**Background**

Machine builders who sell handling and loading cells want to buy the robot ready made. A supplier to this trade needs a six-axis industrial robot arm that they can bolt into their own cells, wire to its control cabinet and maintain without sending it back.

**Goals**

- Payload 10 kg, with its centre of mass up to 150 mm ahead of the tool face and 100 mm off its axis.
- Reach 1530 mm from the first axis to the wrist centre.
- First axis ±180°, forearm roll ±200°.
- Speeds: 115°/s on the three main axes, 280°/s in roll, 300°/s on the last two.
- Return to a taught position within 0.1 mm.
- Wear in the drives can be taken up on site without new parts.
- Each axis can be freed by hand if someone is trapped.
- The position count survives four weeks without mains.

**Constraints**

- 400 robots a year. Works cost at most €16,000, without the cabinet.
- Mass at most 430 kg. Cell builders lift it by crane.
- It stands on a pedestal with a top of 900 x 800 mm, held by M16 anchors.
- Tool face to ISO 9409-1-50-4-M6.
- The separate cabinet gives three-phase motor power from 400 V mains, and 24 V. One power and one signal connection, both at the foot.
- Factory halls from 5 to 50 °C, with dust and oil mist, three shifts.
- If control fails at full speed, no axis may tear its cables or break a casting.
- The maker is a machine and gear works with its own foundry. It cannot pay for steel dies for large parts. Its fitters are used to setting gears by hand.

The designer's answer:

**What the arm has to hold up**

I start with the arm stretched out level, since that pose sizes the main drives. I allow about 55 kg for forearm, wrist and elbow, 38 kg for the lower arm and 10 kg for the tool.

The first layout question is where the elbow's motor goes. At the elbow, a 10.2 kg motor alone would load the shoulder with 10.2 x 9.81 x 0.81 = 81 Nm. So it stays at the shoulder and tilts the forearm through a crank and a rod. Crank and elbow lever are both 155 mm, and rod and lower arm both 810 mm, so the linkage is a true parallelogram.

The shoulder then sees the upper arm as a weight at the elbow: 65 x 9.81 x 0.81 = 516 Nm, plus about 130 Nm for the lower arm, together 650 Nm. A drive rated at 820 Nm holds that, but would run near its rating all day. A counterweight giving 420 Nm at 0.3 m would weigh 143 kg and break the mass limit. I use a nitrogen tension cylinder instead: 3300 N on a 128 mm lever gives the same 420 Nm with the arm level. It passes dead centre with the arm nearly upright, where little help is needed.

The elbow carries about 33 kg at 0.5 m and the tool at 0.985 m: 162 + 97 = 259 Nm, against 450 rated. At ±60° the rod's lever shrinks to 78 mm, so the 600 Nm peak puts 7.7 kN into it. Its shank of about 49 x 32 mm carries that at 5 MPa, and its eyes, with 12 mm of wall on each side of the bearing, at about 10 MPa, or some 30 at the bore's edge, where cast A356 endures about 60.

With an 810 mm lower arm, a 125 mm elbow offset and a 735 mm forearm, the wrist centre reaches 1531 mm when the elbow is at its -60° end.

**One gear train, used three times**

Bought precision reducers would be compact and nearly free of play, but three of this size would weigh heavily on the cost aim, and the maker cuts gears himself. I design one three-stage spur train for all three main axes: 24 to 96, 17 to 90 and 17 to 110 teeth, 137 to 1. A 2 kW motor with 6.4 Nm gives 877 Nm before losses. The waist has no weight to hold, so 1.5 kW and 4.8 Nm do there. At 3000 rpm the output turns at 131°/s.

The last wheel is 280 mm across and 32 mm wide. At the shoulder's 1400 Nm peak its teeth carry 1400 / 0.1375 = 10.2 kN. It is forged in 42CrMo4 in one piece with its hollow shaft. Pinions and smaller wheels are case-hardened 16MnCr5. All flanks are ground.

Spur gears need their play set. Each intermediate shaft runs in eccentric bushes that slide in from outside the closed case. A throw of 0.25 mm turned by 30° moves the shaft 0.125 mm, which changes the play by 0.09 mm. Fitters gauge it at the output wheel and then clamp the bushes. The same bushes take up wear later. The second shaft leaves the first as it closes on the output wheel, so two meshes worn alike get about 0.045 mm each.

The motor's pinion wears too. A close seat would let it close only 0.03 mm of play, so each main motor's seat is 0.5 mm wider than the spigot. The motor is pushed into mesh until it stops, drawn back 0.08 mm for 0.06 mm of play, and clamped. Its 0.25 mm of travel closes 0.18 mm of play, enough for 0.12 mm of wear while the bushes stand in the middle. At the shoulder, bushes turned by the full 30° take the first wheel 0.13 mm further from the pinion, which leaves enough for 0.03 mm.

Temperature settles the case materials. At the waist nothing holds the gears on one flank, so its case is ductile iron, which grows nearly as its gears do. The uprights are aluminium to save mass. Their shafts stand 0.02 mm further apart, for 0.025 mm of play at 20 °C. Cooling to 5 °C takes about 0.018 mm of it, which leaves 0.007 mm.

**Two gearboxes with the arm between them**

Each upright is a closed gearbox on the turning deck. The right one drives the lower arm, the left one the crank. The arm is held on both sides in a gap of 270 mm, which a single column would not give. At the waist the large wheel is fixed to the base and the train walks round it. The motor stands in the deck's rear corner, clear of the arm's swing, and a crossed roller bearing of 115 x 240 x 28 mm carries everything above.

The base stands on three feet, which cannot rock. The smallest height of their triangle is 508 mm, so even 2 kNm of tipping moment pulls one M16 anchor with only 3.9 kN.

At 400 a year and without large dies, the housings, arm and rod are sand castings, mostly A356. They get draft and machined pads, and the hollow ones cores. The lower arm has 7 mm side walls and tapers from 168 mm wide at the root to 118 mm near the elbow. The large side covers are vacuum-formed ABS, which needs only a cheap mould.

**A slim wrist with its motors behind it**

The tool loads axis 5 with 98 N x 0.269 m = 26 Nm and axis 6 with 10 Nm. Motors in the wrist head would make it bulky and load the elbow further out, so motors 5 and 6 lie inside the forearm. Shafts in the two wrist cheeks drive bevel pairs. One pair tilts the body, and the other turns the tool flange through a mitre pair. With a 15 to 1 head and 4 to 1 bevels, the 0.95 Nm of a 300 W motor becomes 57 Nm before losses, and I rate axis 5 at 48 Nm. Axis 6 is rated at 24 Nm. The same motor drives the roll through a 27 to 108 spur pair.

**Turning a full circle without tearing cables**

A fixed stop cannot allow ±180°. At the waist a pin pushes a sliding dog, which meets a polyurethane block at 181°. The roll has a curved version for its ±200°. Axes 2, 3 and 5 meet buffers just beyond their ranges. Axis 6 winds up no cable and has no stop.

In the base the cables lie as one flat loop on a slippery tray, and a drum on the stand winds them up by less than a turn. At the roll axis they twist inside a plastic-lined hollow shaft. The two main harnesses part at plugs behind a lid in the lower arm. Everything ends at one plate on the base with a power and a signal socket. Behind it, a measuring board with an 800 mAh battery counts turns. Six buttons, reached through holes in the left cover, release the brakes one at a time.

**Building and servicing it**

The waist gearbox is built upside down, closed, set and bolted to the base. Each upright's gearbox is closed and set on the bench. The right one goes on first, then the lower arm, the crank, the left upright, the balancer and the rod. The upper arm arrives complete and hangs on two stub shafts. The stand's cables, oil and covers come last. The balancer is hung empty and then charged.

Each bevel wheel stands on a 1 mm shim. A single ring would have to be replaced by a thinner one when the teeth wear, so the shim is a pack with four rings of 0.05 mm. The wheel is drawn off by its two threads and each key is lifted out. A thin ring goes from under the hub to under the end washer, the keys go back in, and the wheel goes back on warm. Each ring takes up 0.035 mm of play.

**Check against the brief**

- Payload: met by calculation. With the balancer the shoulder holds 230 of 820 Nm, the elbow 259 of 450 and the roll 26 of 48. Axis 6 needs 10 of 24 Nm. That torque also reacts on axis 5 through the mitre pair, which makes at most 36 of 48 Nm there.
- Reach: met, 1531 mm.
- Ranges: met, ±180° and ±200°.
- Speeds: met for single axes, at 131°/s on the main ones and 300°/s in the wrist, with no reserve on axes 5 and 6. Motor 3 also turns with axis 2, and motor 6 with axis 5, so those pairs cannot always run at full speed together.
- Repeatability: missed when a point is approached from changing sides. The waist's play of 0.11 mrad makes 0.17 mm at full reach, and unloaded wrist gears add about 0.1 mm at the tool face. From upright to about 45° forward the balancer nearly cancels the lower arm's load, and the shoulder's 0.25 mrad at 20 °C adds 0.2 mm at the elbow. Approach from one side is to be tested. So the controller brings each axis to its point slowly from one side, at some cost in cycle time.
- Taking up wear: met for the main trains, the spur pairs of the upper arm and the bevel pairs. The main cases stay shut, but an upright loses its cover and motor when its bushes are set, and the waist must come off its base. Before motor 2 or 3 is loosened the arm must be propped, since that motor's brake holds it. Before axis 5's bevel wheel is drawn off the tool must be taken off, since nothing else holds that axis. Missed for the mitre pair: its thin shims stand behind the gears, where taking one out opens the mesh. It needs spare ones under the end washers, to go behind the gears, and a way to draw these off their shafts. The wrist motors' 15 to 1 heads cannot be set either: may they be exchanged when worn?
- Hand release: met, one button per axis, with 24 V or a battery on the socket. An axis with weight on it sinks when freed, so the arm must be held. While a button is pressed, the brake board therefore opens that brake only in short pulses, to be tested, so that the arm sinks in small steps.
- Position count: about ten weeks estimated, at a mean of 0.5 mA, to be tested. Four weeks allow 1.2 mA.
- Cost: not costed. The shared train, sand castings and formed covers serve it, but all parts and hours must be priced against the €16,000 before release.
- Mass: estimated at 360 of 430 kg, to be weighed.
- Lifting: met with two eyes of 340 kg each, but only with the axes on their zero marks and plumb slings from a spreader beam. An engraved plate beside each eye shows this.
- Pedestal: met, about 783 x 681 mm over the power socket.
- Tool face and connections: met, four M6 on a 50 mm circle, and one power and one signal socket at the foot.
- Temperature: accuracy missed at 50 °C, the rest to be tested. At 5 °C only about 0.007 mm of play is left in the uprights, and on a cold start gears that warm up faster than their case could use it up: 5 °C of lead is enough. A wider setting or a slow warm-up run has to be worked out. At 50 °C the uprights have about 0.55 mrad of play, which shows wherever weight does not hold the gears on one flank. With the lower arm upright this makes 0.55 x 0.81 = 0.45 mm at the elbow, which the same approach must take out. Sealing against dust and oil mist, and the life of gears and cables in three shifts, are to be tested. At 820 Nm the last wheel's flanks carry about 930 MPa, and 42CrMo4 at 30 HRC endures some 770, so its life must first be calculated from the real load cycle.
- Stops: missed where axes 2 and 3 both fold in, since only the controller keeps the wrist off the base there. Elsewhere to be tested. After a full-speed crash at the elbow, its buffers and the rod's bearings are renewed. Against the fold, a buffer under the left cover must stop the outer end of the crank's hollow shaft, since the lower arm sweeps the room round the crank itself; its place and the reach it costs have to be worked out. Neither this buffer nor the changes to the mitre gears are in the model below yet, and its release waits for both.

Two weak spots remain. Renewing the base harness means lifting the robot. Heavy places in several castings may turn out porous, so the first ones will be cut open.

design.py (build123d, millimetres) builds the pieces and their assembly, and ends with product, the parts list, where each made piece names the folder of its shop programs. Its other words: bodies: what moves as one, the first standing still; joins: how the copies of a body hold; joints: a tree, each at 0 in the pose drawn; stops: copies that meet at the end of a range; loops: pins that close a linkage; couples: gears, screws, belts and cables; followers: pushed along until they touch; order: each copy with the way it comes from, and how far; show: about six seconds of the product at work; stands: false if it is held, hung or bolted down; mounted: what a wall, door or bench holds; pushed: stays until it is moved on; part_of: the larger machine; yearly: how many are made in a year; spec: the ratings, loads, sizes and flows of such a product; drives: what moves each axis; tools: tool points with their payload; harnesses: wires and cables with their ends, holds and runs, cut to length; tolerances: datums, sizes and fits that matter, by piece. Part 1 of 6:

FILE: design.py
"""Six-axis parallel-rod industrial robot, 10 kg payload, 1530 mm reach to the wrist centre."""

import math
from collections import namedtuple
from functools import cache
from math import acos, asin, atan2, cos, degrees, dist, hypot, pi, radians, sin, tan

from build123d import *


def polar(radius, angle, about=(0, 0)):
    return about[0] + radius * cos(radians(angle)), about[1] + radius * sin(radians(angle))


def bolt_circle(diameter, count, first=0, about=(0, 0)):
    return [polar(diameter / 2, first + 360 * k / count, about) for k in range(count)]


def heading(a, b):
    return degrees(atan2(b[1] - a[1], b[0] - a[0]))


def corners(a, b, about=(0, 0)):
    return [(about[0] + i * a, about[1] + j * b) for i, j in ((1, 1), (-1, 1), (-1, -1), (1, -1))]


def oblong(x0, x1, y0, y1, r):
    """An outline is a list of circles (x, y, radius), anticlockwise, joined by tangents; a negative radius is a hollow corner."""
    return [(x1 - r, y1 - r, r), (x0 + r, y1 - r, r), (x0 + r, y0 + r, r), (x1 - r, y0 + r, r)]


def centred(size, r, about=(0, 0)):
    return oblong(about[0] - size[0] / 2, about[0] + size[0] / 2, about[1] - size[1] / 2, about[1] + size[1] / 2, r)


Gear = namedtuple("Gear", "module teeth start end play")  # play: the backlash of its mesh, as set
Buffer = namedtuple("Buffer", "d height stud length")  # polyurethane, on a threaded stud
EyeBolt = namedtuple("EyeBolt", "d length collar collar_height ring hole height")  # DIN 580
Key = namedtuple("Key", "width height length shaft_depth hub_depth")  # DIN 6885 A
Turned = namedtuple("Turned", "start outside inside lead", defaults=((), 0.5))  # steps are (diameter, where it ends)


def tip(gear):
    return gear.module * (gear.teeth + 2)


def centres(a, b):
    return a.module * (a.teeth + b.teeth) / 2


# ---- Axes
SHOULDER_HEIGHT, ARM_LENGTH, ELBOW_OFFSET, FOREARM_LENGTH, FLANGE_DISTANCE, CRANK_RADIUS = 735, 810, 125, 735, 100, 155
POSE = {1: -2, 2: 88.5, 3: 0.5, 4: -55, 5: -90, 6: 0}
LIMITS = {1: (-180, 180), 2: (-105, 100), 3: (-60, 60), 4: (-200, 200), 5: (-120, 120), 6: (-200, 200)}

# ---- Shop standards. Aluminium castings are aged to T6, and 42CrMo4 is tempered to 30 HRC, before machining. All screws but the
# earth screw get threadlocker, and the joints of the gear cases liquid sealant; neither these nor oil and grease are drawn
DRAFT, LEAD_IN, PRESS, PLAY, M5_FIT, K5_FIT, SHRINK, SHIM = 1.5, 0.5, 0.03, 0.04, 0.015, 0.01, 0.02, 0.5
PITCH = {3: 0.5, 4: 0.7, 5: 0.8, 6: 1, 8: 1.25, 10: 1.5, 12: 1.75, 16: 2}
TAP_DRILL = {3: 2.5, 4: 3.3, 5: 4.2, 6: 5, 8: 6.8, 10: 8.5, 12: 10.2, 16: 14}
CLEAR = {3: 3.4, 4: 4.5, 5: 5.5, 6: 6.6, 8: 9, 10: 11, 12: 13.5, 16: 18}
SINK = {4: 8, 5: 10, 6: 11, 8: 15, 10: 18, 12: 20}
KEY_5, KEY_6, KEY_8, LONG_KEY = Key(5, 5, 12, 3, 2.3), Key(6, 6, 14, 3.5, 2.8), Key(8, 7, 18, 4, 3.3), Key(8, 7, 25, 4, 3.3)
MARK_WIDTH, MARK_DEPTH = 1.6, 1.2  # each axis has a pair of sync marks, which stand in line at its zero

# ---- Bearings and seals: bore, outside, width
WAIST_BEARING, WAIST_RACE, WAIST_INNER_PCD, WAIST_OUTER_PCD = (115, 240, 28), 178, 139, 217
TAPERS = {"32005": (25, 47, 15), "32008": (40, 68, 19), "32010": (50, 80, 20), "32012": (60, 95, 23), "32920": (100, 140, 25)}
ROLLERS = {"32005": (11.5, 0.6, 5.2, 19, 14), "32008": (14.5, 1, 6.6, 22, 12.36), "32010": (15.5, 1, 7, 25, 14), "32012": (17.5, 1.5, 8.2, 25, 14), "32920": (20, 1.5, 9.4, 33, 11.5)}  # cup width, corner, roller, count, lean
BALLS = {"6201": (12, 32, 10), "6202": (15, 35, 11), "7004": (20, 42, 12), "61815": (75, 95, 10), "61824": (120, 150, 16), "22205": (25, 52, 23), "3205": (25, 52, 20.6)}
BALL_KINDS = {"7004": "40 degree angular contact ball bearing 7004 B", "61815": "sealed thin section ball bearing 61815-2RS", "61824": "sealed thin section ball bearing 61824-2RS", "22205": "sealed spherical roller bearing WS22205-2RSR", "3205": "sealed double row angular contact ball bearing 3205-2RS"}
CUP_SHIM = (126, 140)  # bore and seat of the output bearings' preload shim
CUP_GRIP = {"32005": PRESS, "32008": 0.04, "32010": 0.045, "32012": 0.055, "32920": 0.08}  # each cup stays tight in its aluminium seat up to 75 C
SEAT = {size: outside - CUP_GRIP.get(size, K5_FIT) for size, (_, outside, _) in (TAPERS | BALLS).items()}  # K7 for ball bearings

# ---- Main gear train, 137 : 1, shared by axes 1 to 3. Its z runs from the robot's centre plane outward
BOSS_Z, PAD_Z, WALL_Z, SEAT_Z, FLOOR_Z, RIB_Z, JOINT_Z, LID_Z = 113, 127, 135, 138, 148, 153, 225, 235
SHAFT_END, SHAFT_BORE, LID_SEAT_Z, LID_BOSS_Z = 100, 56, JOINT_Z + TAPERS["32005"][2], 265
MOTOR_PLAY, SET_PLAY, WRIST_PLAY = 0.06, 0.01, 0.02  # together 0.11 mrad at axis 1, whose iron case grows as its gears do
# The uprights are aluminium. Their last two meshes are set this much wider at 20 C, and still have 0.007 of play at 5 C;
# the arms' weight holds axes 2 and 3 on one flank when warmth opens them
COLD_ALLOWANCE = 0.02
MOTOR_PINION, FIRST_WHEEL = Gear(1.5, 24, 157, 177, MOTOR_PLAY), Gear(1.5, 96, 159, 175, MOTOR_PLAY)
FIRST_PINION, SECOND_WHEEL = Gear(2, 17, 199, 221, SET_PLAY), Gear(2, 90, 200, 220, SET_PLAY)
SECOND_PINION, OUTPUT_WHEEL = Gear(2.5, 17, 155, 189, SET_PLAY), Gear(2.5, 110, 156, 188, SET_PLAY)
# Both ends of each intermediate shaft sit in closed eccentric bushes, which go in from outside the shut case. A pin spanner turns
# the two alike, the second shaft's first, until the mesh has its play at the tightest tooth: 0.003 a degree, 0.09 either way.
# Four screws in slots then clamp each flange. The shim under the flange on the lid's side is picked for the bearings' preload
BUSH_SEAT, BUSH_FLANGE, BUSH_BACK, BUSH_DEPTH, BUSH_THROW, BUSH_PCD, BUSH_SWING = 56, (74, 3), 5, 14.8, 0.25, 65, 30
BUSH_RING, BUSH_GROOVE, BUSH_SHIM, BUSH_BOSS, BUSH_BOSS_Z = (52, 2), (52.8, 2.65), 0.46, 45, 248
BUSH_BODY, BUSH_SCREWS = BUSH_SEAT - 0.02, bolt_circle(BUSH_PCD, 4, 45)
ECCENTRIC_BUSH = Turned(  # its cup's back is on z = 0
    -BUSH_BACK - BUSH_FLANGE[1], [(BUSH_FLANGE[0], -BUSH_BACK), (BUSH_BODY, -1 - BUSH_GROOVE[1]), (BUSH_GROOVE[0], -1), (BUSH_BODY, BUSH_DEPTH)], [(0, -1.5), (41, 0), (46, BUSH_DEPTH)], 0.3,
)
MOTOR_SHAFT, FIRST_SEAT, SECOND_SEAT, FIRST_KEY_Z, SECOND_KEY_Z = 19, 28, 30, 164, 212
MOTOR_PINION_BLANK = Turned(MOTOR_PINION.start, [(tip(MOTOR_PINION), MOTOR_PINION.end)], [(MOTOR_SHAFT - SHRINK, MOTOR_PINION.end)])
FIRST_SHAFT = Turned(SEAT_Z + 1, [(25 + M5_FIT, RIB_Z), (FIRST_SEAT + PRESS, FIRST_WHEEL.end), (33, 181), (28.5, FIRST_PINION.start), (tip(FIRST_PINION), FIRST_PINION.end), (28.5, JOINT_Z), (25 + M5_FIT, 239)])
SECOND_SHAFT = Turned(SEAT_Z + 1, [(25 + M5_FIT, RIB_Z), (33, SECOND_PINION.start), (tip(SECOND_PINION), SECOND_PINION.end), (35.5, SECOND_WHEEL.start), (SECOND_SEAT + PRESS, JOINT_Z), (25 + M5_FIT, 239)])
FIRST_WHEEL_BLANK = Turned(RIB_Z + 1, [(44, FIRST_WHEEL.start), (tip(FIRST_WHEEL), FIRST_WHEEL.end)], [(FIRST_SEAT, FIRST_WHEEL.end)])
SECOND_WHEEL_BLANK = Turned(SECOND_WHEEL.start, [(tip(SECOND_WHEEL), SECOND_WHEEL.end), (46, JOINT_Z - 2)], [(SECOND_SEAT, JOINT_Z - 2)])
OUTPUT_BLANK = Turned(SHAFT_END, [(100 + PRESS, RIB_Z), (112, OUTPUT_WHEEL.start), (tip(OUTPUT_WHEEL), OUTPUT_WHEEL.end), (112, JOINT_Z), (100 + PRESS, LID_BOSS_Z)], [(SHAFT_BORE, LID_BOSS_Z)], 1)
WAIST_FLANGE_Z, WAIST_SEAT_Z, WAIST_SEAT_RIM, WAIST_NECK, WAIST_BORE = 224, 249, 6, 120, 80
WAIST_BLANK = Turned(129, [(100, OUTPUT_WHEEL.start), (tip(OUTPUT_WHEEL), OUTPUT_WHEEL.end), (WAIST_NECK, WAIST_FLANGE_Z), (160, WAIST_SEAT_Z), (WAIST_BEARING[0] - PLAY, WAIST_SEAT_Z + 8)], [(WAIST_BORE, WAIST_SEAT_Z + 8)], 1)
WEB, WEB_INNER, WEB_OUTER = 12, 64, 123
HUB_PCD, HUB_SCREWS = 78, 8
DOWEL_SLOT, DOWEL_ROOM = 8 + PLAY, 0.5  # of two dowels far apart, one goes in a reamed hole and the other in a slot
DOWEL_POSITION = 0.02  # the zone for each hole where two dowels close together both go in reamed holes
MOTOR_SPIGOT, MOTOR_PCD, MOTOR_FLANGE, MOTOR_FLANGE_THICK, MOTOR_RIBS, MOTOR_TAIL = 95, 150, 168, 20, 134, 102
# Each main motor can slide in its seat, at the waist together with its ring. It is pushed into mesh until it stops, drawn back 0.08
# and clamped by its screws
MOTOR_SEAT = MOTOR_SPIGOT + 0.5
O_RING, O_RING_GROOVE, SPIGOT_SEAT = (70, 2.5), (3.4, 1.8), 3.6  # bore and cord; width and depth; it seals on the end of the spigot

# ---- Base
BASE_RADIUS, BASE_FLANK, BASE_TIP, BASE_BACK = 305, 442, (-456, 22), -385
BASE_UNDER, FOOT_HEIGHT, BASE_HEIGHT, BASE_CROWN, BASE_SEAT, BASE_WALL, BASE_HUB_Z = 8, 76, 135, 160, 145, 14, 107
HUB_RING, BASE_RIB_Z = (84, 100), 92  # inner and outer radius of a ring rib, which joins the six ribs to the hub
CROWN_FOOT, CROWN_TOP, WELL_RADIUS, WELL_FLOOR = 290, 250, 215, BASE_SEAT - 5
WELL_DRAIN = oblong(WELL_RADIUS - 10, CROWN_FOOT, -7, 7, 3)  # a channel through the crown
LUG_ANGLE, LUG_REACH, LUG_WIDTH = 62, 345, 66
ANCHORS = [polar(318, LUG_ANGLE), (-449, 0), polar(318, -LUG_ANGLE)]
ANCHOR_LENGTH, ANCHOR_DEPTH = 150, 50  # the studs' ends stand in the pedestal's sockets
SCALE_ANGLE, SCALE_RADIUS, SCALE_Z = -62, 250, 166
PANEL_Y, PANEL_CENTRE, PANEL_SIZE, PANEL_WINDOW, PANEL_THICK = 328, (-70, 69), (300, 114), (264, 82), 6.35
# Axis 1 turns a full circle, so its stop floats: a pin under the waist pushes a dog along a track, and at 181 degrees against
# a polyurethane block, which takes up 230 J in its stroke
DOG_RADIUS, DOG_TRAVEL, DOG_FOOT, DOG_NOSE, DOG_HEIGHT, DOG_PLAY = 195, 31, (50, 90), (30, 24), 62, 0.3
STOP_BLOCK, STOP_STROKE, TRACK_DEPTH, GUIDE_Z, GUIDE_THICK = (DOG_FOOT[0], 60), 20, 28, 136, 7.94
DOG_Z, BLOCK_Y = GUIDE_Z - TRACK_DEPTH - DOG_PLAY, DOG_TRAVEL + (DOG_FOOT[1] + STOP_BLOCK[1]) / 2
STOP_PIN_SEAT, STOP_BOSS_Z = 30, 242
STOP_PIN = Turned(-64, [(STOP_PIN_SEAT + 1.5 * PRESS, 29)], (), 1)
GUIDE, GUIDE_SCREWS = centred((92, 284), 12, (-DOG_RADIUS, 0)), corners(35, 20, (-DOG_RADIUS, 0)) + corners(35, 62, (-DOG_RADIUS, 0))
DOG_POCKETS = {
    "stop guide's seat": ([(x, y, r + DOG_PLAY) for x, y, r in GUIDE], BASE_CROWN + 1, GUIDE_Z),
    "stop dog's track": (centred((DOG_FOOT[0] + 2 * DOG_PLAY, 2 * BLOCK_Y + STOP_BLOCK[1]), 8.5, (-DOG_RADIUS, 0)), GUIDE_Z, DOG_Z),
    **{f"room for the {hand} block to bulge": (centred((80, 40), 8.5, (-DOG_RADIUS, s * BLOCK_Y)), GUIDE_Z, DOG_Z) for s, hand in ((1, "left"), (-1, "right"))},
}
_a, _b, _c = BASE_FLANK - BASE_RADIUS, -BASE_TIP[0], BASE_FLANK - BASE_TIP[1]
FLANK_CENTRE = polar(_a, 180 + degrees(acos((_a**2 + _b**2 - _c**2) / (2 * _a * _b))))
# The bottom plate covers the whole rim, on sealant. It is screwed to eight bosses, and between them to the wall itself
BOTTOM_BOSSES, BOTTOM_THICK, BOTTOM_INSET = [(x, s * y) for x, y in ((260, 112), (66, 276), (-266, 240), (-362, 70)) for s in (1, -1)], 1.21, 2
WALL_SCREWS = [polar(BASE_RADIUS - 7.5, 45), *(polar(BASE_FLANK - 8, angle, FLANK_CENTRE) for angle in (88, 104))]
BOTTOM_SCREWS = BOTTOM_BOSSES + [(x, s * y) for x, y in WALL_SCREWS for s in (1, -1)]
# At axis 1 the trunk lies in one layer on a slippery tray. Its U-bend rolls inside the tray's rim as a flanged drum on the stand winds it
# up, by less than one turn, so that it neither twists nor crosses itself. The tray is open toward the connector plate's window
LOOP_RADIUS, LOOP_START, LOOP_END, LOOP_CLIP_Z, TRUNK_CLIP = 280, 135, 218, 43, 22
BASE_CLIP = (*polar(LOOP_RADIUS - 20, LOOP_START), LOOP_CLIP_Z)
TRAY_RADIUS, TRAY_HUB, TRAY_HEIGHT, TRAY_WALL, TRAY_MOUTH, TRAY_SCREWS = 343, 155, 34, 2, 190, [(5, -160), (-110, 165)]
TRAY = [(0, 0, TRAY_HUB), (*polar(TRAY_RADIUS - 29, LOOP_START), 30), (0, 0, TRAY_RADIUS), (*polar(TRAY_RADIUS - 124, LOOP_END), 125)]
CABLE_DRUM, CABLE_DRUM_Z, CABLE_DRUM_WALL, CABLE_DRUM_GAP, DRUM_CLIP_TURN = 80, (20, 52), 3, (-40, 48), 30
DRUM_RAMP, DRUM_BRIM_Z, DRUM_SPRUE = (100, 124), 14, 3.5  # the flange's sloping brim lifts the trunk off the tray
DRUM_CLIP = (*polar(CABLE_DRUM - 8, DRUM_CLIP_TURN), CABLE_DRUM_Z[0] + CABLE_DRUM_WALL)

# ---- Waist housing, a ribbed shell of ductile iron: the gear train's frame, with z pointing down from WAIST_DATUM
DECK_HEIGHT = 295
WAIST_DATUM = DECK_HEIGHT + PAD_Z
WAIST_MOTOR, TIER_CORNER, TIER_TOP_Z, TIER_ROOF_Z, SKIRT_Z, SKIRT_WALL, MOTOR_BOSS_Z, MOTOR_RING_HEIGHT = (-292, 143), 87, 129, 138, 244, 7, 95, 34
TIER = [(222, 148, 10), (176, 220, 10), (*WAIST_MOTOR, TIER_CORNER), (WAIST_MOTOR[0], -WAIST_MOTOR[1], TIER_CORNER), (176, -220, 10), (222, -148, 10)]
WAIST_SECOND = polar(centres(SECOND_PINION, OUTPUT_WHEEL), 165)
_a, _b, _c = centres(FIRST_PINION, SECOND_WHEEL), dist(WAIST_SECOND, WAIST_MOTOR), centres(MOTOR_PINION, FIRST_WHEEL)
WAIST_FIRST = polar(_a, heading(WAIST_SECOND, WAIST_MOTOR) + degrees(acos((_a**2 + _b**2 - _c**2) / (2 * _a * _b))), WAIST_SECOND)
WAIST_ROOM, CASE_RIM, CASE_WALL = [(0, 0, 147), (*WAIST_MOTOR, 42), (*WAIST_FIRST, 81)], 21, 10
SKIRT_HOLES = [(-249, 229), (-37, 229)]
# From a nipple on the deck, grease goes down the case's wall and through a lug of the floor to the port of the main bearing
GREASE_ANGLE, GREASE_RADIUS, GREASE_LUG, GREASE_PORT_Z = -30, 158, 174, WAIST_SEAT_Z + WAIST_BEARING[2] / 2
GREASE_AT, GREASE_LUG_Z = polar(GREASE_RADIUS, GREASE_ANGLE), GREASE_PORT_Z + 7
MOTOR_RING = Turned(-4, [(MOTOR_SPIGOT - PLAY, 0), (172, MOTOR_RING_HEIGHT)], [(72, MOTOR_RING_HEIGHT - 5), (MOTOR_SPIGOT + PLAY, MOTOR_RING_HEIGHT)], 1)
MOTOR_STEP_Z, WAIST_MOTOR_TURN, RING_NOTCHES = 106, 32, [polar(75, angle, WAIST_MOTOR) for angle in (47, 107)]
WAIST_MOTOR_RIBS, WAIST_MOTOR_LENGTH, ARM_MOTOR_RIBS, ARM_MOTOR_LENGTH, RIB_PITCH = 186, 292, 130, 198, 11
FIN_FLAT = 62  # on the waist motor's inner side, where the lower arm passes while its rear buffer gives
TAIL_SEAMS = (208, 221)
CAP_DIAMETER, CAP_HEIGHT, CAP_THICK, CAP_CORNER = 81, 126, 1.52, 3

# ---- Uprights, lids and covers: x forward, y up from axis 2, z outward
FOOT_Y, FOOT_BACK, FOOT_FRONT, TOE_Z, TOE_THICK = DECK_HEIGHT - SHOULDER_HEIGHT, -146, 180, 98, 24
EGG = [(0, 0, 175), (-124, -237, 16), (-3, -408, 16), (134, -406, 16), (230, -328, 16), (186, -131, 60)]
UPRIGHT = [EGG[0], (-179, -265, -40), (FOOT_BACK + 8, FOOT_Y, 8), (FOOT_FRONT - 8, FOOT_Y, 8), (FOOT_FRONT + 8, -394, -8), *EGG[4:]]
SECOND_AT = polar(centres(SECOND_PINION, OUTPUT_WHEEL) + COLD_ALLOWANCE, -90)
FIRST_AT = polar(centres(FIRST_PINION, SECOND_WHEEL) + COLD_ALLOWANCE, -58, SECOND_AT)
MOTOR_AT = {side: polar(centres(MOTOR_PINION, FIRST_WHEEL), -90 + 60 * side, FIRST_AT) for side in (1, -1)}  # side 1 is the right
SHAFTS_AT = {side: [(side * x, y) for x, y in (FIRST_AT, SECOND_AT)] for side in (1, -1)}
GEAR_ROOM = [(0, 0, 147), (-68, -232, 40), (*MOTOR_AT[-1], 38), (*MOTOR_AT[1], 38)]
RIM_BOLTS = [*(polar(159, a) for a in (20, 58, 118, 150, 184)), (-139, -125), (-123, -218), (-80, -300), (-25, -344), (45, -344), (112, -344), (184, -300), (175, -180), (165, -60)]
LID_DOWELS = [(-148, -70), (79, -344)]
FOOT_POCKET, POCKET_SEAT, POCKET_SCREW = [(-117, -292, 8), (-117, -394, 8), (-42, -394, 8)], -411, (-74, 205)
TOE_ROW = 112  # the left upright comes with its motor on
TOE_SCREWS = {side: [(x, TOE_ROW) for x in row] for side, row in ((1, (-125, -55, 15, 85, 155)), (-1, (160, 106, 78, -131)))}
TOE_DOWELS = {side: [(x, TOE_ROW) for x in row] for side, row in ((1, (-90, 120)), (-1, (-109.5, 133)))}
TUNNELS = {1: ((210, -212), 40), -1: ((-120, -381), 34)}  # place and bore of the cables' way to the room under each cover
SIDE_POCKETS = [[(6, -374, 14), (6, -390, 14), (132, -390, 14), (186, -352, 11), (*MOTOR_AT[1], -64)], [(225, -322, 10), (225, -125, 10), (188, -45, 10), (208, -330, 10)]]
# The robot is lifted with every axis on its sync marks, where it hangs level, and only by two plumb slings from a spreader beam,
# which pull each eye along its thread
EYE_BOLT = EyeBolt(12, 20.5, 30, 10, 54, 30, 53)
EYE_AT, EYE_SEAT, LOOP_CLIP = (32, 180), 176, (-118, -344)
LIFT_PLATE_X, LIFT_PLATE_SIZE, LIFT_SCREWS = -23, (44, 36), (-18, 18)  # a plate beside each eye shows how
# A lug on the arm meets a buffer on a cast abutment half a degree beyond each end of axis 2
STOP_LUG, LUG_SIZE, LUG_TOP, ARM_BUFFER, ARM_BUFFER_Z, ABUTMENT_Z, ABUTMENT_LENGTH = 132, 44, 125, Buffer(40, 40, 10, 20), 111, 90, 56
ARM_STOPS = {s: Plane.XY.rotated((0, 0, 90 - limit + s / 2)) for s, limit in zip((1, -1), LIMITS[2])}
LOBE, COVER_SEAL, COVER_LOW_Z, COVER_TOP_Z, COVER_WALL, LOBE_SLOPE = [(0, 0, 147), (151, -218, 67)], 8, 260, 295, 3, 21
COVER_RIM_Z = JOINT_Z + COVER_SEAL - 2.3  # seated on its posts, the cover squeezes the foam by 29 %
COVER_SCREWS, DIMPLE, DIMPLE_DEPTH = [(88, 88, COVER_TOP_Z), (-83, -88, COVER_TOP_Z), (160, -93, COVER_TOP_Z), (141, -328, COVER_LOW_Z)], 32, 8
OIL_PLUGS, LID_CLIP = [(-28, -316), (-70, 100)], (112, -138, 267)
# The carrier is centred by the arm's bearing, and only then clamped to the left upright, by nuts that a spanner reaches through the gap
CARRIER, CARRIER_PCD, CARRIER_STUD = Turned(66, [(120 + M5_FIT, 84), (128, 98), (180, BOSS_Z), (220, PAD_Z)], [(106, 110), (168, PAD_Z)], 1), 200, (40, 14)  # the studs' length and depth
CARRIER_STUDS = bolt_circle(CARRIER_PCD, 8, 22.5)

# ---- Lower arm: x forward, z along it
ARM_SIDE = [(0, 0, 120), (40, 700, 30), (79, 775, -30), (0, ARM_LENGTH, 50), (-80, 635, -30), (-68, 520, 20), (-108, 92, -20)]
ARM_WIDTHS = [(-170, 84), (125, 84), (698, 68), (752, 59), (880, 59)]  # along, half width
ARM_WALL, ARM_BACK, ROOT_GAP, HEAD_GAP, HEAD_FACE = 7, -41, 56, 22, 61
ARM_ROOM = [(ARM_BACK + ARM_WALL + 12, 200, 12), (92, 86, 12), (50, 695, 12), (36, 730, 12), (ARM_BACK + ARM_WALL + 12, 730, 12)]
EYE_RELIEF = [(-73, 675, 42), (-79, 643, 42)]  # for the rod's eye at the end of axis 3
ARM_WINDOWS = [(-2, 54, 340, 455), (4, 50, 490, 560)]
ARM_PLUGS, ARM_SCREW = [(-56, 272), (-58, 398), (1, 400)], (68, 427)
ARM_HATCH, ARM_HATCH_AT, ARM_HATCH_LEAN, ARM_HATCH_SCREWS = centred((120, 80), 8), (102, 0, 325), 4, [(x, s * 47.5) for x in (-55, 0, 55) for s in (1, -1)]
ARM_TIES, TIE_BAR, TIE_HORN, TIE_AT, TIE_Y = [(14, 195), (14, 430), (-10, 545)], 12, 11, 14, 8
BALANCER_PIN, BALANCER_FOOT, BALANCER_Y, BALANCER_TUBE, BALANCER_BODY = polar(135, 225), (-320, 385), 106, 38, 286
BALANCER_PAD_Y, BRACKET_THICK, BRACKET_EAR, BRACKET_SCREWS = 96, 26, 14, (-33, 33)
BALANCER_BUSH = (16, 20, 15)
# The balancer is hung empty and then filled with nitrogen, and is let down through the same valve before it is slid off its pins.
# These are pressed 25 deep into arm and bracket: 66 MPa of bending, 42 MPa on the seat
BALANCER_SEAT, E_CLIP, E_CLIP_AT, GAUGE_AT, VALVE_AT = 20, (12, 23, 1.3), 18, 90, 55
BALANCER_PIVOT = Turned(-25, [(BALANCER_SEAT + 1.5 * PRESS, 0), (24, 2), (BALANCER_BUSH[0], E_CLIP_AT), (E_CLIP[0], E_CLIP_AT + E_CLIP[2] + 0.05), (BALANCER_BUSH[0] - 0.5, 21.5)], (), 0.3)

# ---- Crank and rod: x along them, z across the robot
CRANK_HUB, CRANK_EYE, CRANK_WEB = 50, 32, (10, 32)
ROD_Y, ROD_WIDTH, ROD_DEPTH, ROD_EYE = -28, 36, 49, 38
ROD_BEARINGS = {0: "3205", ARM_LENGTH: "22205"}  # the rigid one on the crank keeps the rod from rolling, the other aligns itself
ROD_PIN_SEAT, ROD_PIN_GRIP, ROD_SPACER_LENGTH = 28, 40, 10.5
ROD_PIN_STACK = ROD_PIN_GRIP + ROD_SPACER_LENGTH + BALLS["22205"][2]
CRANK_EYE_Z = ROD_Y + BALLS["3205"][2] / 2 + ROD_SPACER_LENGTH, ROD_Y - BALLS["3205"][2] / 2 + ROD_PIN_STACK
ROD_PIN = Turned(-4, [(36, 0), (ROD_PIN_SEAT + K5_FIT, ROD_PIN_GRIP - 0.5), (25 + K5_FIT, ROD_PIN_STACK - 0.5)])  # chilled, it slides in by hand; its end screw clamps it
ROD_SPACER = Turned(0, [(38, 7), (31, ROD_SPACER_LENGTH)], [(25.2, ROD_SPACER_LENGTH)])
CRANK_PILOT = Turned(SHAFT_END - 18, [(SHAFT_BORE - PLAY, SHAFT_END), (SHAFT_BORE + PRESS, SHAFT_END + 20)], [(46, SHAFT_END + 20)], 3)  # lifts the crank on to its wheel's axis ahead of the dowels

# ---- Elbow housing: x along the forearm, z up, origin on the elbow axis
TUBE_RADIUS, TUBE_WALL, NECK_END, DRUM_RADIUS, DRUM_FRONT, DRUM_END, BULKHEAD = 93, 8, 178, 103, -215, -260, -239
CHEEK_INNER, CHEEK_OUTER, ELBOW_INNER, ELBOW_OUTER, PIN_BOSS_Y = 73, 100, 63, 120, -50
CHEEK = [(-226, -24, 12), (0, -24, 12), (0, 76, 12), (-226, 76, 12)]
ELBOW_BOSS = [(0, 0, 68), (108, 120, 8), (-74, 120, 8), (-62, -14, 20)]
HUMP, HUMP_HALF, HUMP_TOP = [(-268, 234, 14), (-268, 154, 14), (140, 154, 14), (84, 234, 14)], 70, 250
HATCH, HATCH_RIM, LID_THICK = (-212, 60, -42, 42), 15, 3.04
HATCH_SCREWS = [(x, s * 49.5) for x in (-195, -76, 43) for s in (1, -1)]
HOUSING_PLUGS = [(-194, 51), (-98, 53)]
ELBOW_BUFFERS, ELBOW_BUFFER, BUFFER_GAP = [(114, 45, 36), (-205, 59, -26)], Buffer(25, 20, 6, 10), 1.5  # they touch half a degree beyond each end of axis 3
REAR_PAD_Y = (47, 69)
HOSE_PAD, HOSE_CLAMP_PITCH = (-239, 84, 2), 36
HOUSING_TIE, SIDE_TIE, SIDE_TIE_Y, CABLE_HOLE_Z = (-121, 70), (-95, 135), 58, 56
CABLE_TUBE, CABLE_TUBE_SEAT = Turned(0, [(26 + 2 * PRESS, 49)], [(23, 49)]), 20
COVER_RING_END, COVER_END, COVER_CAP_RADIUS = -297, -337, 78
ELBOW_STUB = Turned(41, [(40 - PLAY, HEAD_FACE), (40 + M5_FIT, 89), (40, 105)], [(CLEAR[12], 93), (SINK[12], 105)], 1)
BEAD, BEAD_WIDTH = 0.7, 3  # the caps' skirts snap into grooves
ELBOW_CAP = Turned(-14, [(99.4 + 2 * BEAD, BEAD_WIDTH - 14), (99.4, 0), (122, 7)], [(96.4, 2)], 2)
PIN_CAP = Turned(-8.5, [(43.3 + 2 * BEAD, BEAD_WIDTH - 8.5), (43.3, 0), (52, 3)], [(41.3, 0)], 1)

# ---- Axis 4; turned pieces have z along the forearm
WRIST_PINION, ROLL_WHEEL, WRIST_MOTOR_SHAFT = Gear(1, 27, 26, 40, WRIST_PLAY), Gear(1, 108, -255, -243, WRIST_PLAY), 14
WRIST_PINION_BLANK = Turned(WRIST_PINION.start, [(tip(WRIST_PINION), WRIST_PINION.end)], [(WRIST_MOTOR_SHAFT - SHRINK, WRIST_PINION.end)], 0.3)
WRIST_MOTOR, WRIST_MOTOR_LENGTH, WRIST_SPIGOT, WRIST_MOTOR_PCD = 60, 190, 40, 52
# The motor of axis 4 is pushed into mesh with the wheel on and its bearings set. It is turned so that three of its screws stand clear
# of the wheel; the fourth is reached through a hole in it
ROLL_SPIGOT_SEAT, ROLL_MOTOR_TURN = WRIST_SPIGOT + 0.3, 20
ROLL_MOTOR_Z = ELBOW_OFFSET + centres(WRIST_PINION, ROLL_WHEEL)
ROLL_FRONT_SEAT, ROLL_REAR_SEAT, ROLL_NUT_X, ROLL_KEYS = 133, -221, -265, [(50, -251), (60, 176)]
ROLL_ENDS, ROLL_BORE = (-277, 199), 38.1
# The wrist's wires touch only plastic in the turning shaft: a liner, gripped in the sockets of two bushes that are pressed into its ends
LINER, LINER_BORE, LINER_SEAT, LINER_SOCKET, LINER_GROWTH = 37.8, 35, (40, 10), 6, 2
ROLL_SHAFT = Turned(
    ROLL_ENDS[0], [(50, ROLL_NUT_X + 2), (50 + M5_FIT, ROLL_REAR_SEAT + 0.5), (55, -205), (56, 118), (60 + M5_FIT, 194), (66, ROLL_ENDS[1])],
    [(LINER_SEAT[0], ROLL_ENDS[0] + LINER_SEAT[1] + 0.5), (ROLL_BORE, ROLL_ENDS[1] - LINER_SEAT[1] - 0.5), (LINER_SEAT[0], ROLL_ENDS[1])], 1,
)
LINER_START, LINER_END = ROLL_ENDS[0] + LINER_SEAT[1] - LINER_SOCKET, ROLL_ENDS[1] - LINER_SEAT[1] + LINER_SOCKET - LINER_GROWTH  # warm, it slides on in the front socket
ROLL_LINER = Turned(LINER_START, [(LINER, LINER_END)], [(LINER_BORE, LINER_END)], 0)
LINER_BUSH = Turned(-LINER_SEAT[1], [(LINER_SEAT[0] + 3 * PRESS, 0), (46, 2)], [(LINER - 3 * PRESS, LINER_SOCKET - LINER_SEAT[1]), (LINER_BORE, 2)], 0.3)
# Two closed grease rooms: the gears and the rear bearing between the lid and a seal in the bulkhead, the front bearing between two seals in the neck
LID_SEAL, BULKHEAD_SEAL, NECK_SEAL, ROLL_ROOM, NECK_FLOOR = (75, 90, 8), (55, 68, 8), (60, 85, 8), 168, 150  # the lid's seal passes over the ring nut
ROLL_WHEEL_BLANK = Turned(ROLL_NUT_X, [(LID_SEAL[0], ROLL_WHEEL.start), (tip(ROLL_WHEEL), ROLL_WHEEL.end), (62, -241)], [(50, -241)])
ROLL_LID = Turned(DRUM_END - 8, [(198, DRUM_END), (ROLL_ROOM - 2 * PLAY, DRUM_END + 3.5)], [(83, DRUM_END - 4.5), (LID_SEAL[1], DRUM_END + 3.5)])
# Axis 4 turns more than a full circle, so its stop floats too: a pin in the flange pushes a dog along a curved track, and at 201 degrees against a plug
ROLL_TRACK, ROLL_PLUG, ROLL_DOG_HALF, ROLL_DOG_TRAVEL, ROLL_DOG_HEIGHT, ROLL_PIN = 61, (16, 12), 12, 44, 19.5, (0, -58.5)
ROLL_TRACK_HALF = ROLL_DOG_HALF + ROLL_DOG_TRAVEL + 2 * degrees(asin((ROLL_PLUG[0] - 0.2) / (2 * ROLL_TRACK)))
FOREARM_START, FOREARM_END, FOREARM_PILOT, FOREARM_PCD = 180, 517, 84, 106
ROLL_FLANGE = Turned(156, [(74, 158), (130, FOREARM_START), (FOREARM_PILOT - PLAY, 194)], [(60 - PRESS, 194)], 1)

# ---- Forearm and wrist: x along them, y along axis 5; the wrist's origin is its centre
FOREARM_TIP_RADIUS, FOREARM_FLAT, FOREARM_WALL = 89, 66, 7
FOREARM_SCREWS = corners(131, 47, (336, 0))
SERVICE_WINDOW, SERVICE_SCREWS, FOREARM_TIE = (222, 302, -36, 36), corners(32, 44, (262, 0)), (240, -13)
WRIST_BACK, WRIST_SHOULDER, WRIST_HALF, WRIST_RADIUS, WRIST_CORNER, SLOT_HALF = FOREARM_END - FOREARM_LENGTH, -165, 88, 68, 22, 33
SLOT_PAD, SLOT_RELIEF = 53, 1.5  # round the milled pads, the cast faces stand back from the tilting body
WRIST_SCREWS, WRIST_DOWELS, WRIST_FLANGE = corners(60, 48), [(0, 56), (0, -56)], 12
# Motors 5 and 6 are each centred in a carrier that swings on one dowel. With the gears in mesh it is swung to their play, and clamped
# through the motor plate by four screws from the motor's side
PLATE_THICK, MOTOR_CARRIER_THICK, MOTOR_CARRIER_DOWEL, MOTOR_CARRIER_SCREWS = 6, 14, (9, 36), [(60, 27), (22, 36), (22, -36), (60, -27)]
WRIST_MOTOR_FACE = WRIST_BACK - PLATE_THICK - MOTOR_CARRIER_THICK
PLATE_SCREWS, PLATE_DOWELS = ([(s * x, s * y) for s in (1, -1) for x, y in row] for row in (MOTOR_CARRIER_SCREWS, [MOTOR_CARRIER_DOWEL]))
DRIVE_Y, CHEEK_FLOOR, CHEEK_ROOM, CHEEK_SEAT, CHEEK_COVER_PCD = 60, 45, 100, 80, 110
SLOT_SLOPE, WRIST_BUFFER = ((-62, 30), (-96, 75)), Buffer(20, 6, 5, 8)  # the tilting body meets a buffer on each slope, two degrees beyond axis 5's range
WRIST_MOTOR_Y = DRIVE_Y - centres(WRIST_PINION, WRIST_PINION)
# At the rated torques the bevel pairs carry 200 MPa at the root and 930 on the flank, the mitres 165 and 885. They are lapped in pairs,
# shimmed to their play, and shrunk on over their keys; a puller in two threads draws each wheel off again
BEVEL_MODULE, BEVEL_PINION, BEVEL_WHEEL, BEVEL_FACE, MITRE_MODULE, MITRE_TEETH, MITRE_FACE = 1.5, 16, 64, 16, 2, 25, 11
PULLER_THREADS = bolt_circle(55, 2, 90)
MITRE_ENDS, BEVEL_WHEEL_BACK, BEVEL_PINION_BACK, PINION_SHANK, PINION_PIN, FLANGE_SEATS = (19, 35), 79, 52, (12, 86), 75, (51, 63)
CROSS_SEAT, BEND_SEAT, CROSS_BEARINGS, TURN_HUB, BEND_HUB, MESH_SHIM = 20, 30, (36, 50), 63, 52, 1
DRIVE_REAR_BEARING, DRIVE_FRONT_BEARING, DRIVE_KEY = -191, -BEVEL_PINION_BACK - BALLS["6201"][2], (WRIST_MOTOR_SHAFT, -205, KEY_5)
DRIVE_SHAFT = Turned(-212, [(WRIST_MOTOR_SHAFT, -198), (15 + K5_FIT, DRIVE_REAR_BEARING + BALLS["6202"][2] + MESH_SHIM), (19.05, DRIVE_FRONT_BEARING)], (), 0.3)
TILT_HALF, TILT_BACK, TILT_NOSE, TILT_ROOM, TRUNNION_PILOT, TRUNNION_PCD, TRUNNION_FACE = 32, -40, 87, 54, 55, 64, 47.5
TRUNNION_SCREWS, TRUNNION_DOWELS = [at for angle in (45, 90, 135) for at in bolt_circle(TRUNNION_PCD, 2, angle)], bolt_circle(TRUNNION_PCD, 2, 67.5)
TILT_NECK, TILT_SHOULDER = 63, 45
TILT_SIDE = [(TILT_NOSE, 33, 0), (-12, 33, 10), (TILT_BACK + 4, 30, 4), (TILT_BACK + 4, -30, 4), (-12, -33, 10), (TILT_NOSE, -33, 0)]
TILT_CAP = Turned(-2, [(38, 0), (TILT_ROOM + 3 * PRESS, 10)])
PIVOT_SHIM = (89, 94.8, SHIM)  # one behind each outer ring of axis 5, picked to centre the body and to preload the pair by 0.02
TRUNNION_FOOT = [(TRUNNION_PILOT - PLAY, TILT_HALF), (75 + K5_FIT, CHEEK_FLOOR + SHIM), (80, TRUNNION_FACE)]
TILT_TRUNNION = Turned(29, [*TRUNNION_FOOT, (42, BEND_HUB - MESH_SHIM), (BEND_SEAT + K5_FIT, BEVEL_WHEEL_BACK - 0.5)])
HOLLOW_TRUNNION = Turned(29, [*TRUNNION_FOOT, (52, TURN_HUB - MESH_SHIM)], [(SEAT["7004"], CROSS_BEARINGS[0] + BALLS["7004"][2]), (37, CROSS_BEARINGS[1]), (SEAT["7004"], TURN_HUB - MESH_SHIM)])
# The end screws of cross shaft and tool flange clamp a solid stack: a spacer between the inner rings, ground to suit, sets each pair's preload
CROSS_SHAFT, CROSS_KEYS = Turned(MITRE_ENDS[0] + 0.5, [(CROSS_SEAT + K5_FIT, BEVEL_WHEEL_BACK - 0.5)]), (sum(MITRE_ENDS) / 2, (TURN_HUB + BEVEL_WHEEL_BACK) / 2)
CONE_SPACER = Turned(FLANGE_SEATS[0], [(30, FLANGE_SEATS[1])], [(25.1, FLANGE_SEATS[1])], 0.2)
TOOL_FLANGE = Turned(CROSS_SHAFT.start, [(CROSS_SEAT + K5_FIT, MITRE_ENDS[1] + MESH_SHIM + 0.5), (25 + M5_FIT, 78), (32, 79), (40, 88), (63, FLANGE_DISTANCE)], [(0, FLANGE_DISTANCE - 6), (31.5, FLANGE_DISTANCE)])  # ISO 9409-1-50-4-M6
CHEEK_COVER = Turned(CHEEK_SEAT - 2, [(CHEEK_ROOM - 2 * PLAY, CHEEK_SEAT), (120, CHEEK_SEAT + 3.5), (100, WRIST_HALF)], [(95, CHEEK_SEAT + 1), (60, CHEEK_SEAT + 4.5)])
SYNC_PLATE, SYNC_X, THIN_SHEET = (54, 44), -190, 1.52

# ---- Electrics
TONGUE_REACH, TONGUE_SCREWS, TONGUE_AT, TONGUE_LENGTH, TONGUE_WIDTH, TONGUE_SHEET, TONGUE_BEND, TONGUE_POST = 76, (-10, 10), 10.5, 26, 12, 3.42, 3.5, 15
MAST_AT, MAST_WIDTH, MAST_SHEET, MAST_BEND, MAST_TOE_Z, MAST_TOE = 13, 20, 4.76, 5, 56, (42, 62)
# A rubber diaphragm, which turns with the deck, shuts the waist's bore round the mast and grips each branch of the harness. The knife
# cuts from its holes to its edge, through which the branches are laid in, are not drawn
DIAPHRAGM_RADIUS, DIAPHRAGM_THICK, DIAPHRAGM_SQUEEZE, DIAPHRAGM_SCREWS = 74, 5, 0.6, bolt_circle(134, 6, 30)
BRANCH_RADIUS, BRANCHES = 25, {"m1": (245, 16.5), "m2": (357, 16.5), "m3": (117, 16.5), "brakes": (57, 21.5), "arm": (301, 16.5)}  # angle and hole
POWER_SOCKET, POWER_CUTOUT, SIGNAL_SOCKET, BATTERY_CLIP, EARTH_SCREW = (-68, 17), (86, 35), (-115, -25), (-36, -34), (-88, -25)
SERRATED, RING_TONGUE = 0.9, 0.8  # the washer and the terminal under the earth screw
POWER_SCREWS = corners(51.5, 16, POWER_SOCKET)  # size 16 B bulkhead housing
BOARD_AT, BOARD_SIZE, BOARD_HOLES, BOARD_STANDOFF, BOARD_THICK = (62, 0), (128, 74), corners(59, 32), 10, 1.6
SCALE_SIZE, SCALE_SCREWS, TICK = (22, 88), [(0, 37), (0, -37)], 0.3
# The brake release: one button for each axis, sunk in a trough of the left cover. While it is pressed, the board opens the brake in short pulses
BRAKE_AT, BRAKE_TURN, BRAKE_Z, BRAKE_SIZE, BRAKE_HOLES = (42, -257), 38, 242, (130, 40), [(x, s * 15) for x in (-42, 10, 60) for s in (1, -1)]
BUTTON, BUTTON_PITCH, TROUGH, TROUGH_DEPTH, BRAKE_PEGS = 9, 15, 24, 4, [(-60.3, s * 8.3) for s in (1, -1)]
BUTTONS = [(10 + BUTTON_PITCH * (k - 2.5), 0) for k in range(6)]


# ======== Features. Each works in the BuildPart that calls it.
X, Y, Z = Vector(1, 0, 0), Vector(0, 1, 0), Vector(0, 0, 1)
BOTTOM = (Align.CENTER, Align.CENTER, Align.MIN)
Holes = namedtuple("Holes", "mouths way d depth thread sink ream", defaults=(0, None, False))  # thread: its depth; sink: (diameter, depth)
Bore = namedtuple("Bore", "mouth way steps cored lead", defaults=(0, LEAD_IN))  # steps: (diameter, depth), widest first
Mark = namedtuple("Mark", "start end way depth", defaults=(MARK_DEPTH,))


def on_x(x, points):
    return [(x, a, b) for a, b in points]


def on_y(y, points):
    return [(a, y, b) for a, b in points]


def on_z(z, points):
    return [(a, b, z) for a, b in points]


def handed(side, items):
    """Points or circles of the right side, for either side."""
    return [(side * x, *rest) for x, *rest in items][::side]


def tapped(mouths, way, d, thread):
    return Holes(mouths, way, d, thread + 2 * PITCH[d], thread)


def outline(circles, inset=0):
    """The face inside a row of circles joined by tangents."""
    ring = [((x, y), r - inset) for x, y, r in circles]
    if len(ring) == 1:
        return Face(Wire.make_circle(ring[0][1], Plane(origin=ring[0][0])))
    pairs = list(zip(ring, ring[1:] + ring[:1]))
    normals = [heading(a, b) - degrees(acos((r - s) / dist(a, b))) for (a, r), (b, s) in pairs]
    edges = []
    for k, ((a, r), (b, s)) in enumerate(pairs):
        before, after = normals[k - 1], normals[k]
        turn = (after - before) % 360 if r > 0 else -((before - after) % 360)
        if r:
            edges.append(Edge.make_three_point_arc(polar(r, before, a), polar(r, before + turn / 2, a), polar(r, after, a)))
        edges.append(Edge.make_line(polar(r, after, a), polar(s, after, b)))
    return Face(Wire(edges))


def drafted(circles, start, end, edge=0, inset=0, on=Plane.XY, draft=DRAFT, mode=Mode.ADD):
    """A boss or pocket that narrows from start to end; edge rounds it there."""
    far = inset + abs(end - start) * tan(radians(draft))
    solid = Solid.make_loft([on.offset(z) * outline(circles, less).outer_wire() for z, less in ((start, inset), (end, far))], ruled=True)
    if edge:
        solid = solid.fillet(edge, [e for e in solid.edges() if abs(on.to_local_coords(e @ 0.5).Z - end) < 0.01])
    add(solid, mode=mode)


def prism(circles, start, end, inset=0, on=Plane.XY, mode=Mode.ADD):
    extrude(on.offset(start) * outline(circles, inset), end - start, dir=on.z_dir, mode=mode)


def arc_slot(radius, half, width):
    """A curved slot with round ends, to either side of +y."""
    a, b = (polar(radius, 90 + s * half) for s in (-1, 1))
    sides = [[polar(radius + s * width / 2, 90 + s * k * half) for k in (-1, 0, 1)] for s in (1, -1)]
    ends = [[polar(width / 2, start + turn, centre) for turn in (0, 90, 180)] for centre, start in ((b, 90 + half), (a, 270 - half))]
    return Face(Wire([Edge.make_three_point_arc(*points) for points in (sides[0], ends[0], sides[1], ends[1])]))


def dowel_slot(first, second):
    """The outline of a slot for the second dowel, which points at the first."""
    return [(*polar(s * DOWEL_ROOM, heading(first, second), second), DOWEL_SLOT / 2) for s in (1, -1)]


def sharp(points):
    return [(a, b, 0) for a, b in points]

def spun(points, at=Location(), mode=Mode.ADD):
    """Revolves (radius, z) points about z."""
    add(at * Solid.revolve(Face(Wire.make_polygon([(r, 0, z) for r, z in points])), 360, Axis.Z), mode=mode)


def contour(start, steps, lead, way):
    """(radius, z) along stepped diameters, with a lead-in on every edge that stands out; way is 1 outside and -1 inside."""
    points, z = [], start
    for k, (d, end) in enumerate(steps):
        rises = [way * (d - steps[j][0]) / 2 if 0 <= j < len(steps) else 3 * lead for j in (k - 1, k + 1)]
        first, last = (min(lead, rise / 2) if d and rise > 0.6 else 0 for rise in rises)
        points += [(d / 2 - way * first, z)] * bool(first) + [(d / 2, z + first), (d / 2, end - last)] + [(d / 2 - way * last, end)] * bool(last)
        z = end
    return points


def section_of(shape):
    """Outer and inner contour of a turned piece."""
    end, inside = shape.outside[-1][1], list(shape.inside)
    inside += [(0, end)] * (not inside or inside[-1][1] < end)
    return contour(shape.start, shape.outside, shape.lead, 1), contour(shape.start, inside, min(shape.lead, LEAD_IN), -1)


def turned(shape, turn=0):
    outer, inner = section_of(shape)
    spun(outer + inner[::-1], Rot(0, 0, turn))


def step_leads(bore):
    """The lead-in of each step; narrow ledges and shallow reliefs have none."""
    return [bore.lead * (not z or (wider - d > 4 * bore.lead and depth - z > 4)) for (wider, z), (d, depth) in zip([(0, 0), *bore.steps], bore.steps)]


def hole_section(cut):
    if isinstance(cut, Bore):
        points, z = [(0, -0.01)], 0
        for (d, depth), lead in zip(cut.steps, step_leads(cut)):
            points += [(d / 2 + lead, z or -0.01)] + [(d / 2, z + lead)] * bool(lead) + [(d / 2, depth)]
            z = depth
        return points + [(0, z)]
    r = TAP_DRILL[cut.d] / 2 if cut.thread else cut.d / 2
    mouth = [(cut.sink[0] / 2, 0), (cut.sink[0] / 2, cut.sink[1]), (cut.d / 2, cut.sink[1])] if cut.sink else [(cut.d / 2, 0)]
    return [(0, 0), *mouth, *[(cut.d / 2, cut.thread), (r, cut.thread)] * bool(cut.thread), (r, cut.depth), (0, cut.depth + r * tan(radians(31)))]


def machined(cuts):
    """Bores, holes and sync marks, from a piece's table."""
    for cut in cuts.values():
        if isinstance(cut, Mark):
            ends = [(x, 0, MARK_WIDTH / 2) for x in (0, dist(cut.start, cut.end))]
            prism(ends, -1, cut.depth, on=Plane(cut.start, x_dir=Vector(cut.end) - Vector(cut.start), z_dir=cut.way), mode=Mode.SUBTRACT)
            continue
        tool = Solid.revolve(Face(Wire.make_polygon([(r, 0, z) for r, z in hole_section(cut)])), 360, Axis.Z)
        add([Plane(mouth, z_dir=cut.way).location * tool for mouth in ([cut.mouth] if isinstance(cut, Bore) else cut.mouths)], mode=Mode.SUBTRACT)


def tie_bar(x, z, way, y=TIE_Y, start=-95):
    """Takes a cross bar out of a core, with a horn along the cables for their tie."""
    prism([(x, z, TIE_BAR / 2)], -95, -start, on=Plane.XZ, mode=Mode.SUBTRACT)
    r = TIE_HORN / 2
    spun([(0, 0), (r, 0), (r, TIE_AT + 6), (r - 2, TIE_AT + 12), (0, TIE_AT + 12)], Plane((x, y, z), z_dir=way).location, Mode.SUBTRACT)


def groove(at, way, d, width):
    """A circlip groove in a bore."""
    add(Solid.make_cylinder(d / 2, width, Plane(at, z_dir=way)), mode=Mode.SUBTRACT)


def flank(module, teeth, play, count):
    """(radius, half angle of the tooth) from root to tip of a 20 degree involute; each gear gives half of the play."""
    pitch = module * teeth / 2
    base, root = pitch * cos(radians(20)), pitch - 1.25 * module
    involute = lambda r: tan(acos(base / r)) - acos(base / r)
    low = max(base, root)
    radii = [low + (pitch + module - low) * (k / (count - 1)) ** (1.6 if root < base else 1.1) for k in range(count)]
    points = [(r, degrees((pi * module - play) / (4 * pitch) + involute(pitch) - involute(r))) for r in radii]
    return [(root, points[0][1])] * (root < base) + points


def hobbed(gear):
    """Cuts the tooth gaps; a tooth stands on +x. A pinion's flank is two arcs, a wheel's one."""
    count, step, edges = 5 if gear.teeth < 30 else 3, 360 / gear.teeth, []
    side = flank(gear.module, gear.teeth, gear.play, count)
    side[-1], first = tuple(b + 0.02 * (b - a) for a, b in zip(*side[-2:])), len(side) - count
    for k in range(gear.teeth):
        up, down = ([polar(r, k * step + way * a) for r, a in side] for way in (-1, 1))
        for points in (up, down):
            edges += [Edge.make_three_point_arc(*points[j:j + 3]) for j in range(first, len(side) - 1, 2)] + [Edge.make_line(*points[:2])] * first
        edges += [Edge.make_line(up[-1], down[-1]), Edge.make_line(down[0], polar(side[0][0], (k + 1) * step - side[0][1]))]
    gaps = Face(Wire.make_circle(tip(gear) / 2 + 2), [Wire(edges)])
    extrude(Plane.XY.offset(gear.start) * gaps, gear.end - gear.start, dir=Z, mode=Mode.SUBTRACT)


def keyseat(d, z, key, s=1):
    """In a shaft, on +x or -x."""
    reach = (key.length - key.width) / 2
    prism([(0, z - reach, key.width / 2), (0, z + reach, key.width / 2)], s * (d / 2 - key.shaft_depth), s * (d / 2 + 1), on=Plane.YZ, mode=Mode.SUBTRACT)


def keyway(blank, key, s=1):
    """Through a hub, on +x or -x."""
    top = round(blank.inside[0][0]) / 2 + key.hub_depth
    prism(sharp(corners(top / 2, key.width / 2, (s * top / 2, 0))), blank.start, blank.outside[-1][1], mode=Mode.SUBTRACT)


# ======== Base
def base_plan(inset):
    """Round at the front, and drawn out by two large arcs to the pointed rear foot."""
    first, last = heading(FLANK_CENTRE, (0, 0)), heading(FLANK_CENTRE, (BASE_TIP[0], 0))
    left = [polar(BASE_FLANK - inset, angle, FLANK_CENTRE) for angle in (first, (first + last) / 2, last)]
    right = [(x, -y) for x, y in left]
    ends = (right[0], (BASE_RADIUS - inset, 0), left[0]), (left[2], (BASE_TIP[0] - BASE_TIP[1] + inset, 0), right[2])
    return Wire([Edge.make_three_point_arc(*points) for points in (ends[0], left, ends[1], right[::-1])])


def base_wall(inset, top):
    add(Solid.make_loft([Pos(0, 0, z) * base_plan(inset + (z - BASE_UNDER) * tan(radians(DRAFT))) for z in (BASE_UNDER, top)], ruled=True))


def panel_outline(size, r):
    return oblong(PANEL_CENTRE[0] - size[0] / 2, PANEL_CENTRE[0] + size[0] / 2, PANEL_CENTRE[1] - size[1] / 2, PANEL_CENTRE[1] + size[1] / 2, r)


@cache
def base_room():
    with BuildPart() as room:
        base_wall(BASE_WALL, BASE_HEIGHT - BASE_WALL)
        drafted(oblong(-600, BASE_BACK + BASE_WALL + 4, -300, 300, 10), BASE_HEIGHT, 0, mode=Mode.SUBTRACT)
        fillet(room.faces().sort_by(Axis.Z)[-1].edges(), 6)
        spun([(80, BASE_HEIGHT - BASE_WALL), (CROWN_FOOT - 14, BASE_HEIGHT - BASE_WALL), (CROWN_TOP - 8, BASE_CROWN - BASE_WALL), (WELL_RADIUS + 18, BASE_CROWN - BASE_WALL), (WELL_RADIUS + 8, WELL_FLOOR - BASE_WALL), (80, WELL_FLOOR - BASE_WALL)])
        drafted([(0, 0, HUB_RING[1])], BASE_HEIGHT, BASE_RIB_Z, mode=Mode.SUBTRACT)
        drafted([(0, 0, HUB_RING[0])], BASE_RIB_Z, BASE_HUB_Z, edge=4)
        for angle in (0, LUG_ANGLE, LOOP_START, 180, -LOOP_START, -LUG_ANGLE):
            drafted(oblong(90, 440, -7, 7, 5), BASE_CROWN, BASE_RIB_Z, on=Plane.XY.rotated((0, 0, angle)), mode=Mode.SUBTRACT)
        drafted([(*BASE_CLIP[:2], 14)], BASE_CROWN, BASE_CLIP[2], mode=Mode.SUBTRACT)
        drafted(centred((104, 312), 14, (-DOG_RADIUS, 0)), BASE_CROWN, 97, edge=4, mode=Mode.SUBTRACT)
        drafted(WELL_DRAIN, BASE_CROWN, BASE_HEIGHT - BASE_WALL - 2, inset=-BASE_WALL, mode=Mode.SUBTRACT)
        for x, y in BOTTOM_BOSSES:
            drafted([(x, y, 11), (*polar(16, heading((-60, 0), (x, y)), (x, y)), 16)], BASE_CROWN, BASE_UNDER, mode=Mode.SUBTRACT)
        drafted([(0, 0, 46)], BASE_HUB_Z - 1, BASE_SEAT + 1, draft=3)
        prism(panel_outline(PANEL_WINDOW, 8), -PANEL_Y - 1, -255, on=Plane.XZ)
    return room.part


@cache
def base_skin():
    with BuildPart() as base:
        base_wall(0, BASE_HEIGHT)
        drafted(oblong(-600, BASE_BACK + 2, -300, 300, 10), BASE_HEIGHT + 1, FOOT_HEIGHT - 2, edge=4, mode=Mode.SUBTRACT)
        fillet(base.edges().group_by(Axis.Z)[-1], 4)
        spun([(0, BASE_HEIGHT), (CROWN_FOOT, BASE_HEIGHT), (CROWN_TOP, BASE_CROWN), (WELL_RADIUS + 8, BASE_CROWN), (WELL_RADIUS, WELL_FLOOR), (84, WELL_FLOOR), (82, BASE_SEAT), (0, BASE_SEAT)])
        drafted(WELL_DRAIN, BASE_CROWN, WELL_FLOOR, mode=Mode.SUBTRACT)
        for s in (1, -1):
            lug = Plane.XY.rotated((0, 0, s * LUG_ANGLE))
            drafted(oblong(292, 400, -LUG_WIDTH / 2 + 4, LUG_WIDTH / 2 - 4, 6), BASE_CROWN, FOOT_HEIGHT - 2, on=lug, mode=Mode.SUBTRACT)
            drafted(oblong(280, LUG_REACH, -LUG_WIDTH / 2, LUG_WIDTH / 2, 6), BASE_UNDER, FOOT_HEIGHT - 2, edge=3, on=lug)
            drafted(oblong(BASE_RADIUS - 1, LUG_REACH, -LUG_WIDTH / 2, LUG_WIDTH / 2, 6), BASE_UNDER, 0, on=lug)
            for radius, angle in ((280, 45), (354, 151)):
                drafted([(*polar(radius, s * angle), 14)], BASE_HEIGHT - 2, BASE_HEIGHT + (12 if radius < CROWN_FOOT else 5), edge=2, draft=10)
        drafted(oblong(SCALE_RADIUS - 14, SCALE_RADIUS + 14, -48, 48, 5), BASE_HEIGHT, SCALE_Z, on=Plane.XY.rotated((0, 0, SCALE_ANGLE)))
        prism(panel_outline((PANEL_SIZE[0] + 8, PANEL_SIZE[1] + 8), 8), -PANEL_Y, -270, on=Plane.XZ)
        drafted([(*ANCHORS[1], 24)], BASE_UNDER, 0)
        for x, y in ANCHORS:
            drafted([(x, y, 19)], FOOT_HEIGHT - 3, FOOT_HEIGHT)
    return base.part


PANEL_SCREWS = [(PANEL_CENTRE[0] + x, PANEL_CENTRE[1] + z) for x in (-141, 0, 141) for z in (-50, 50)]
WAIST_DOWELS = bolt_circle(WAIST_INNER_PCD, 2, 15)
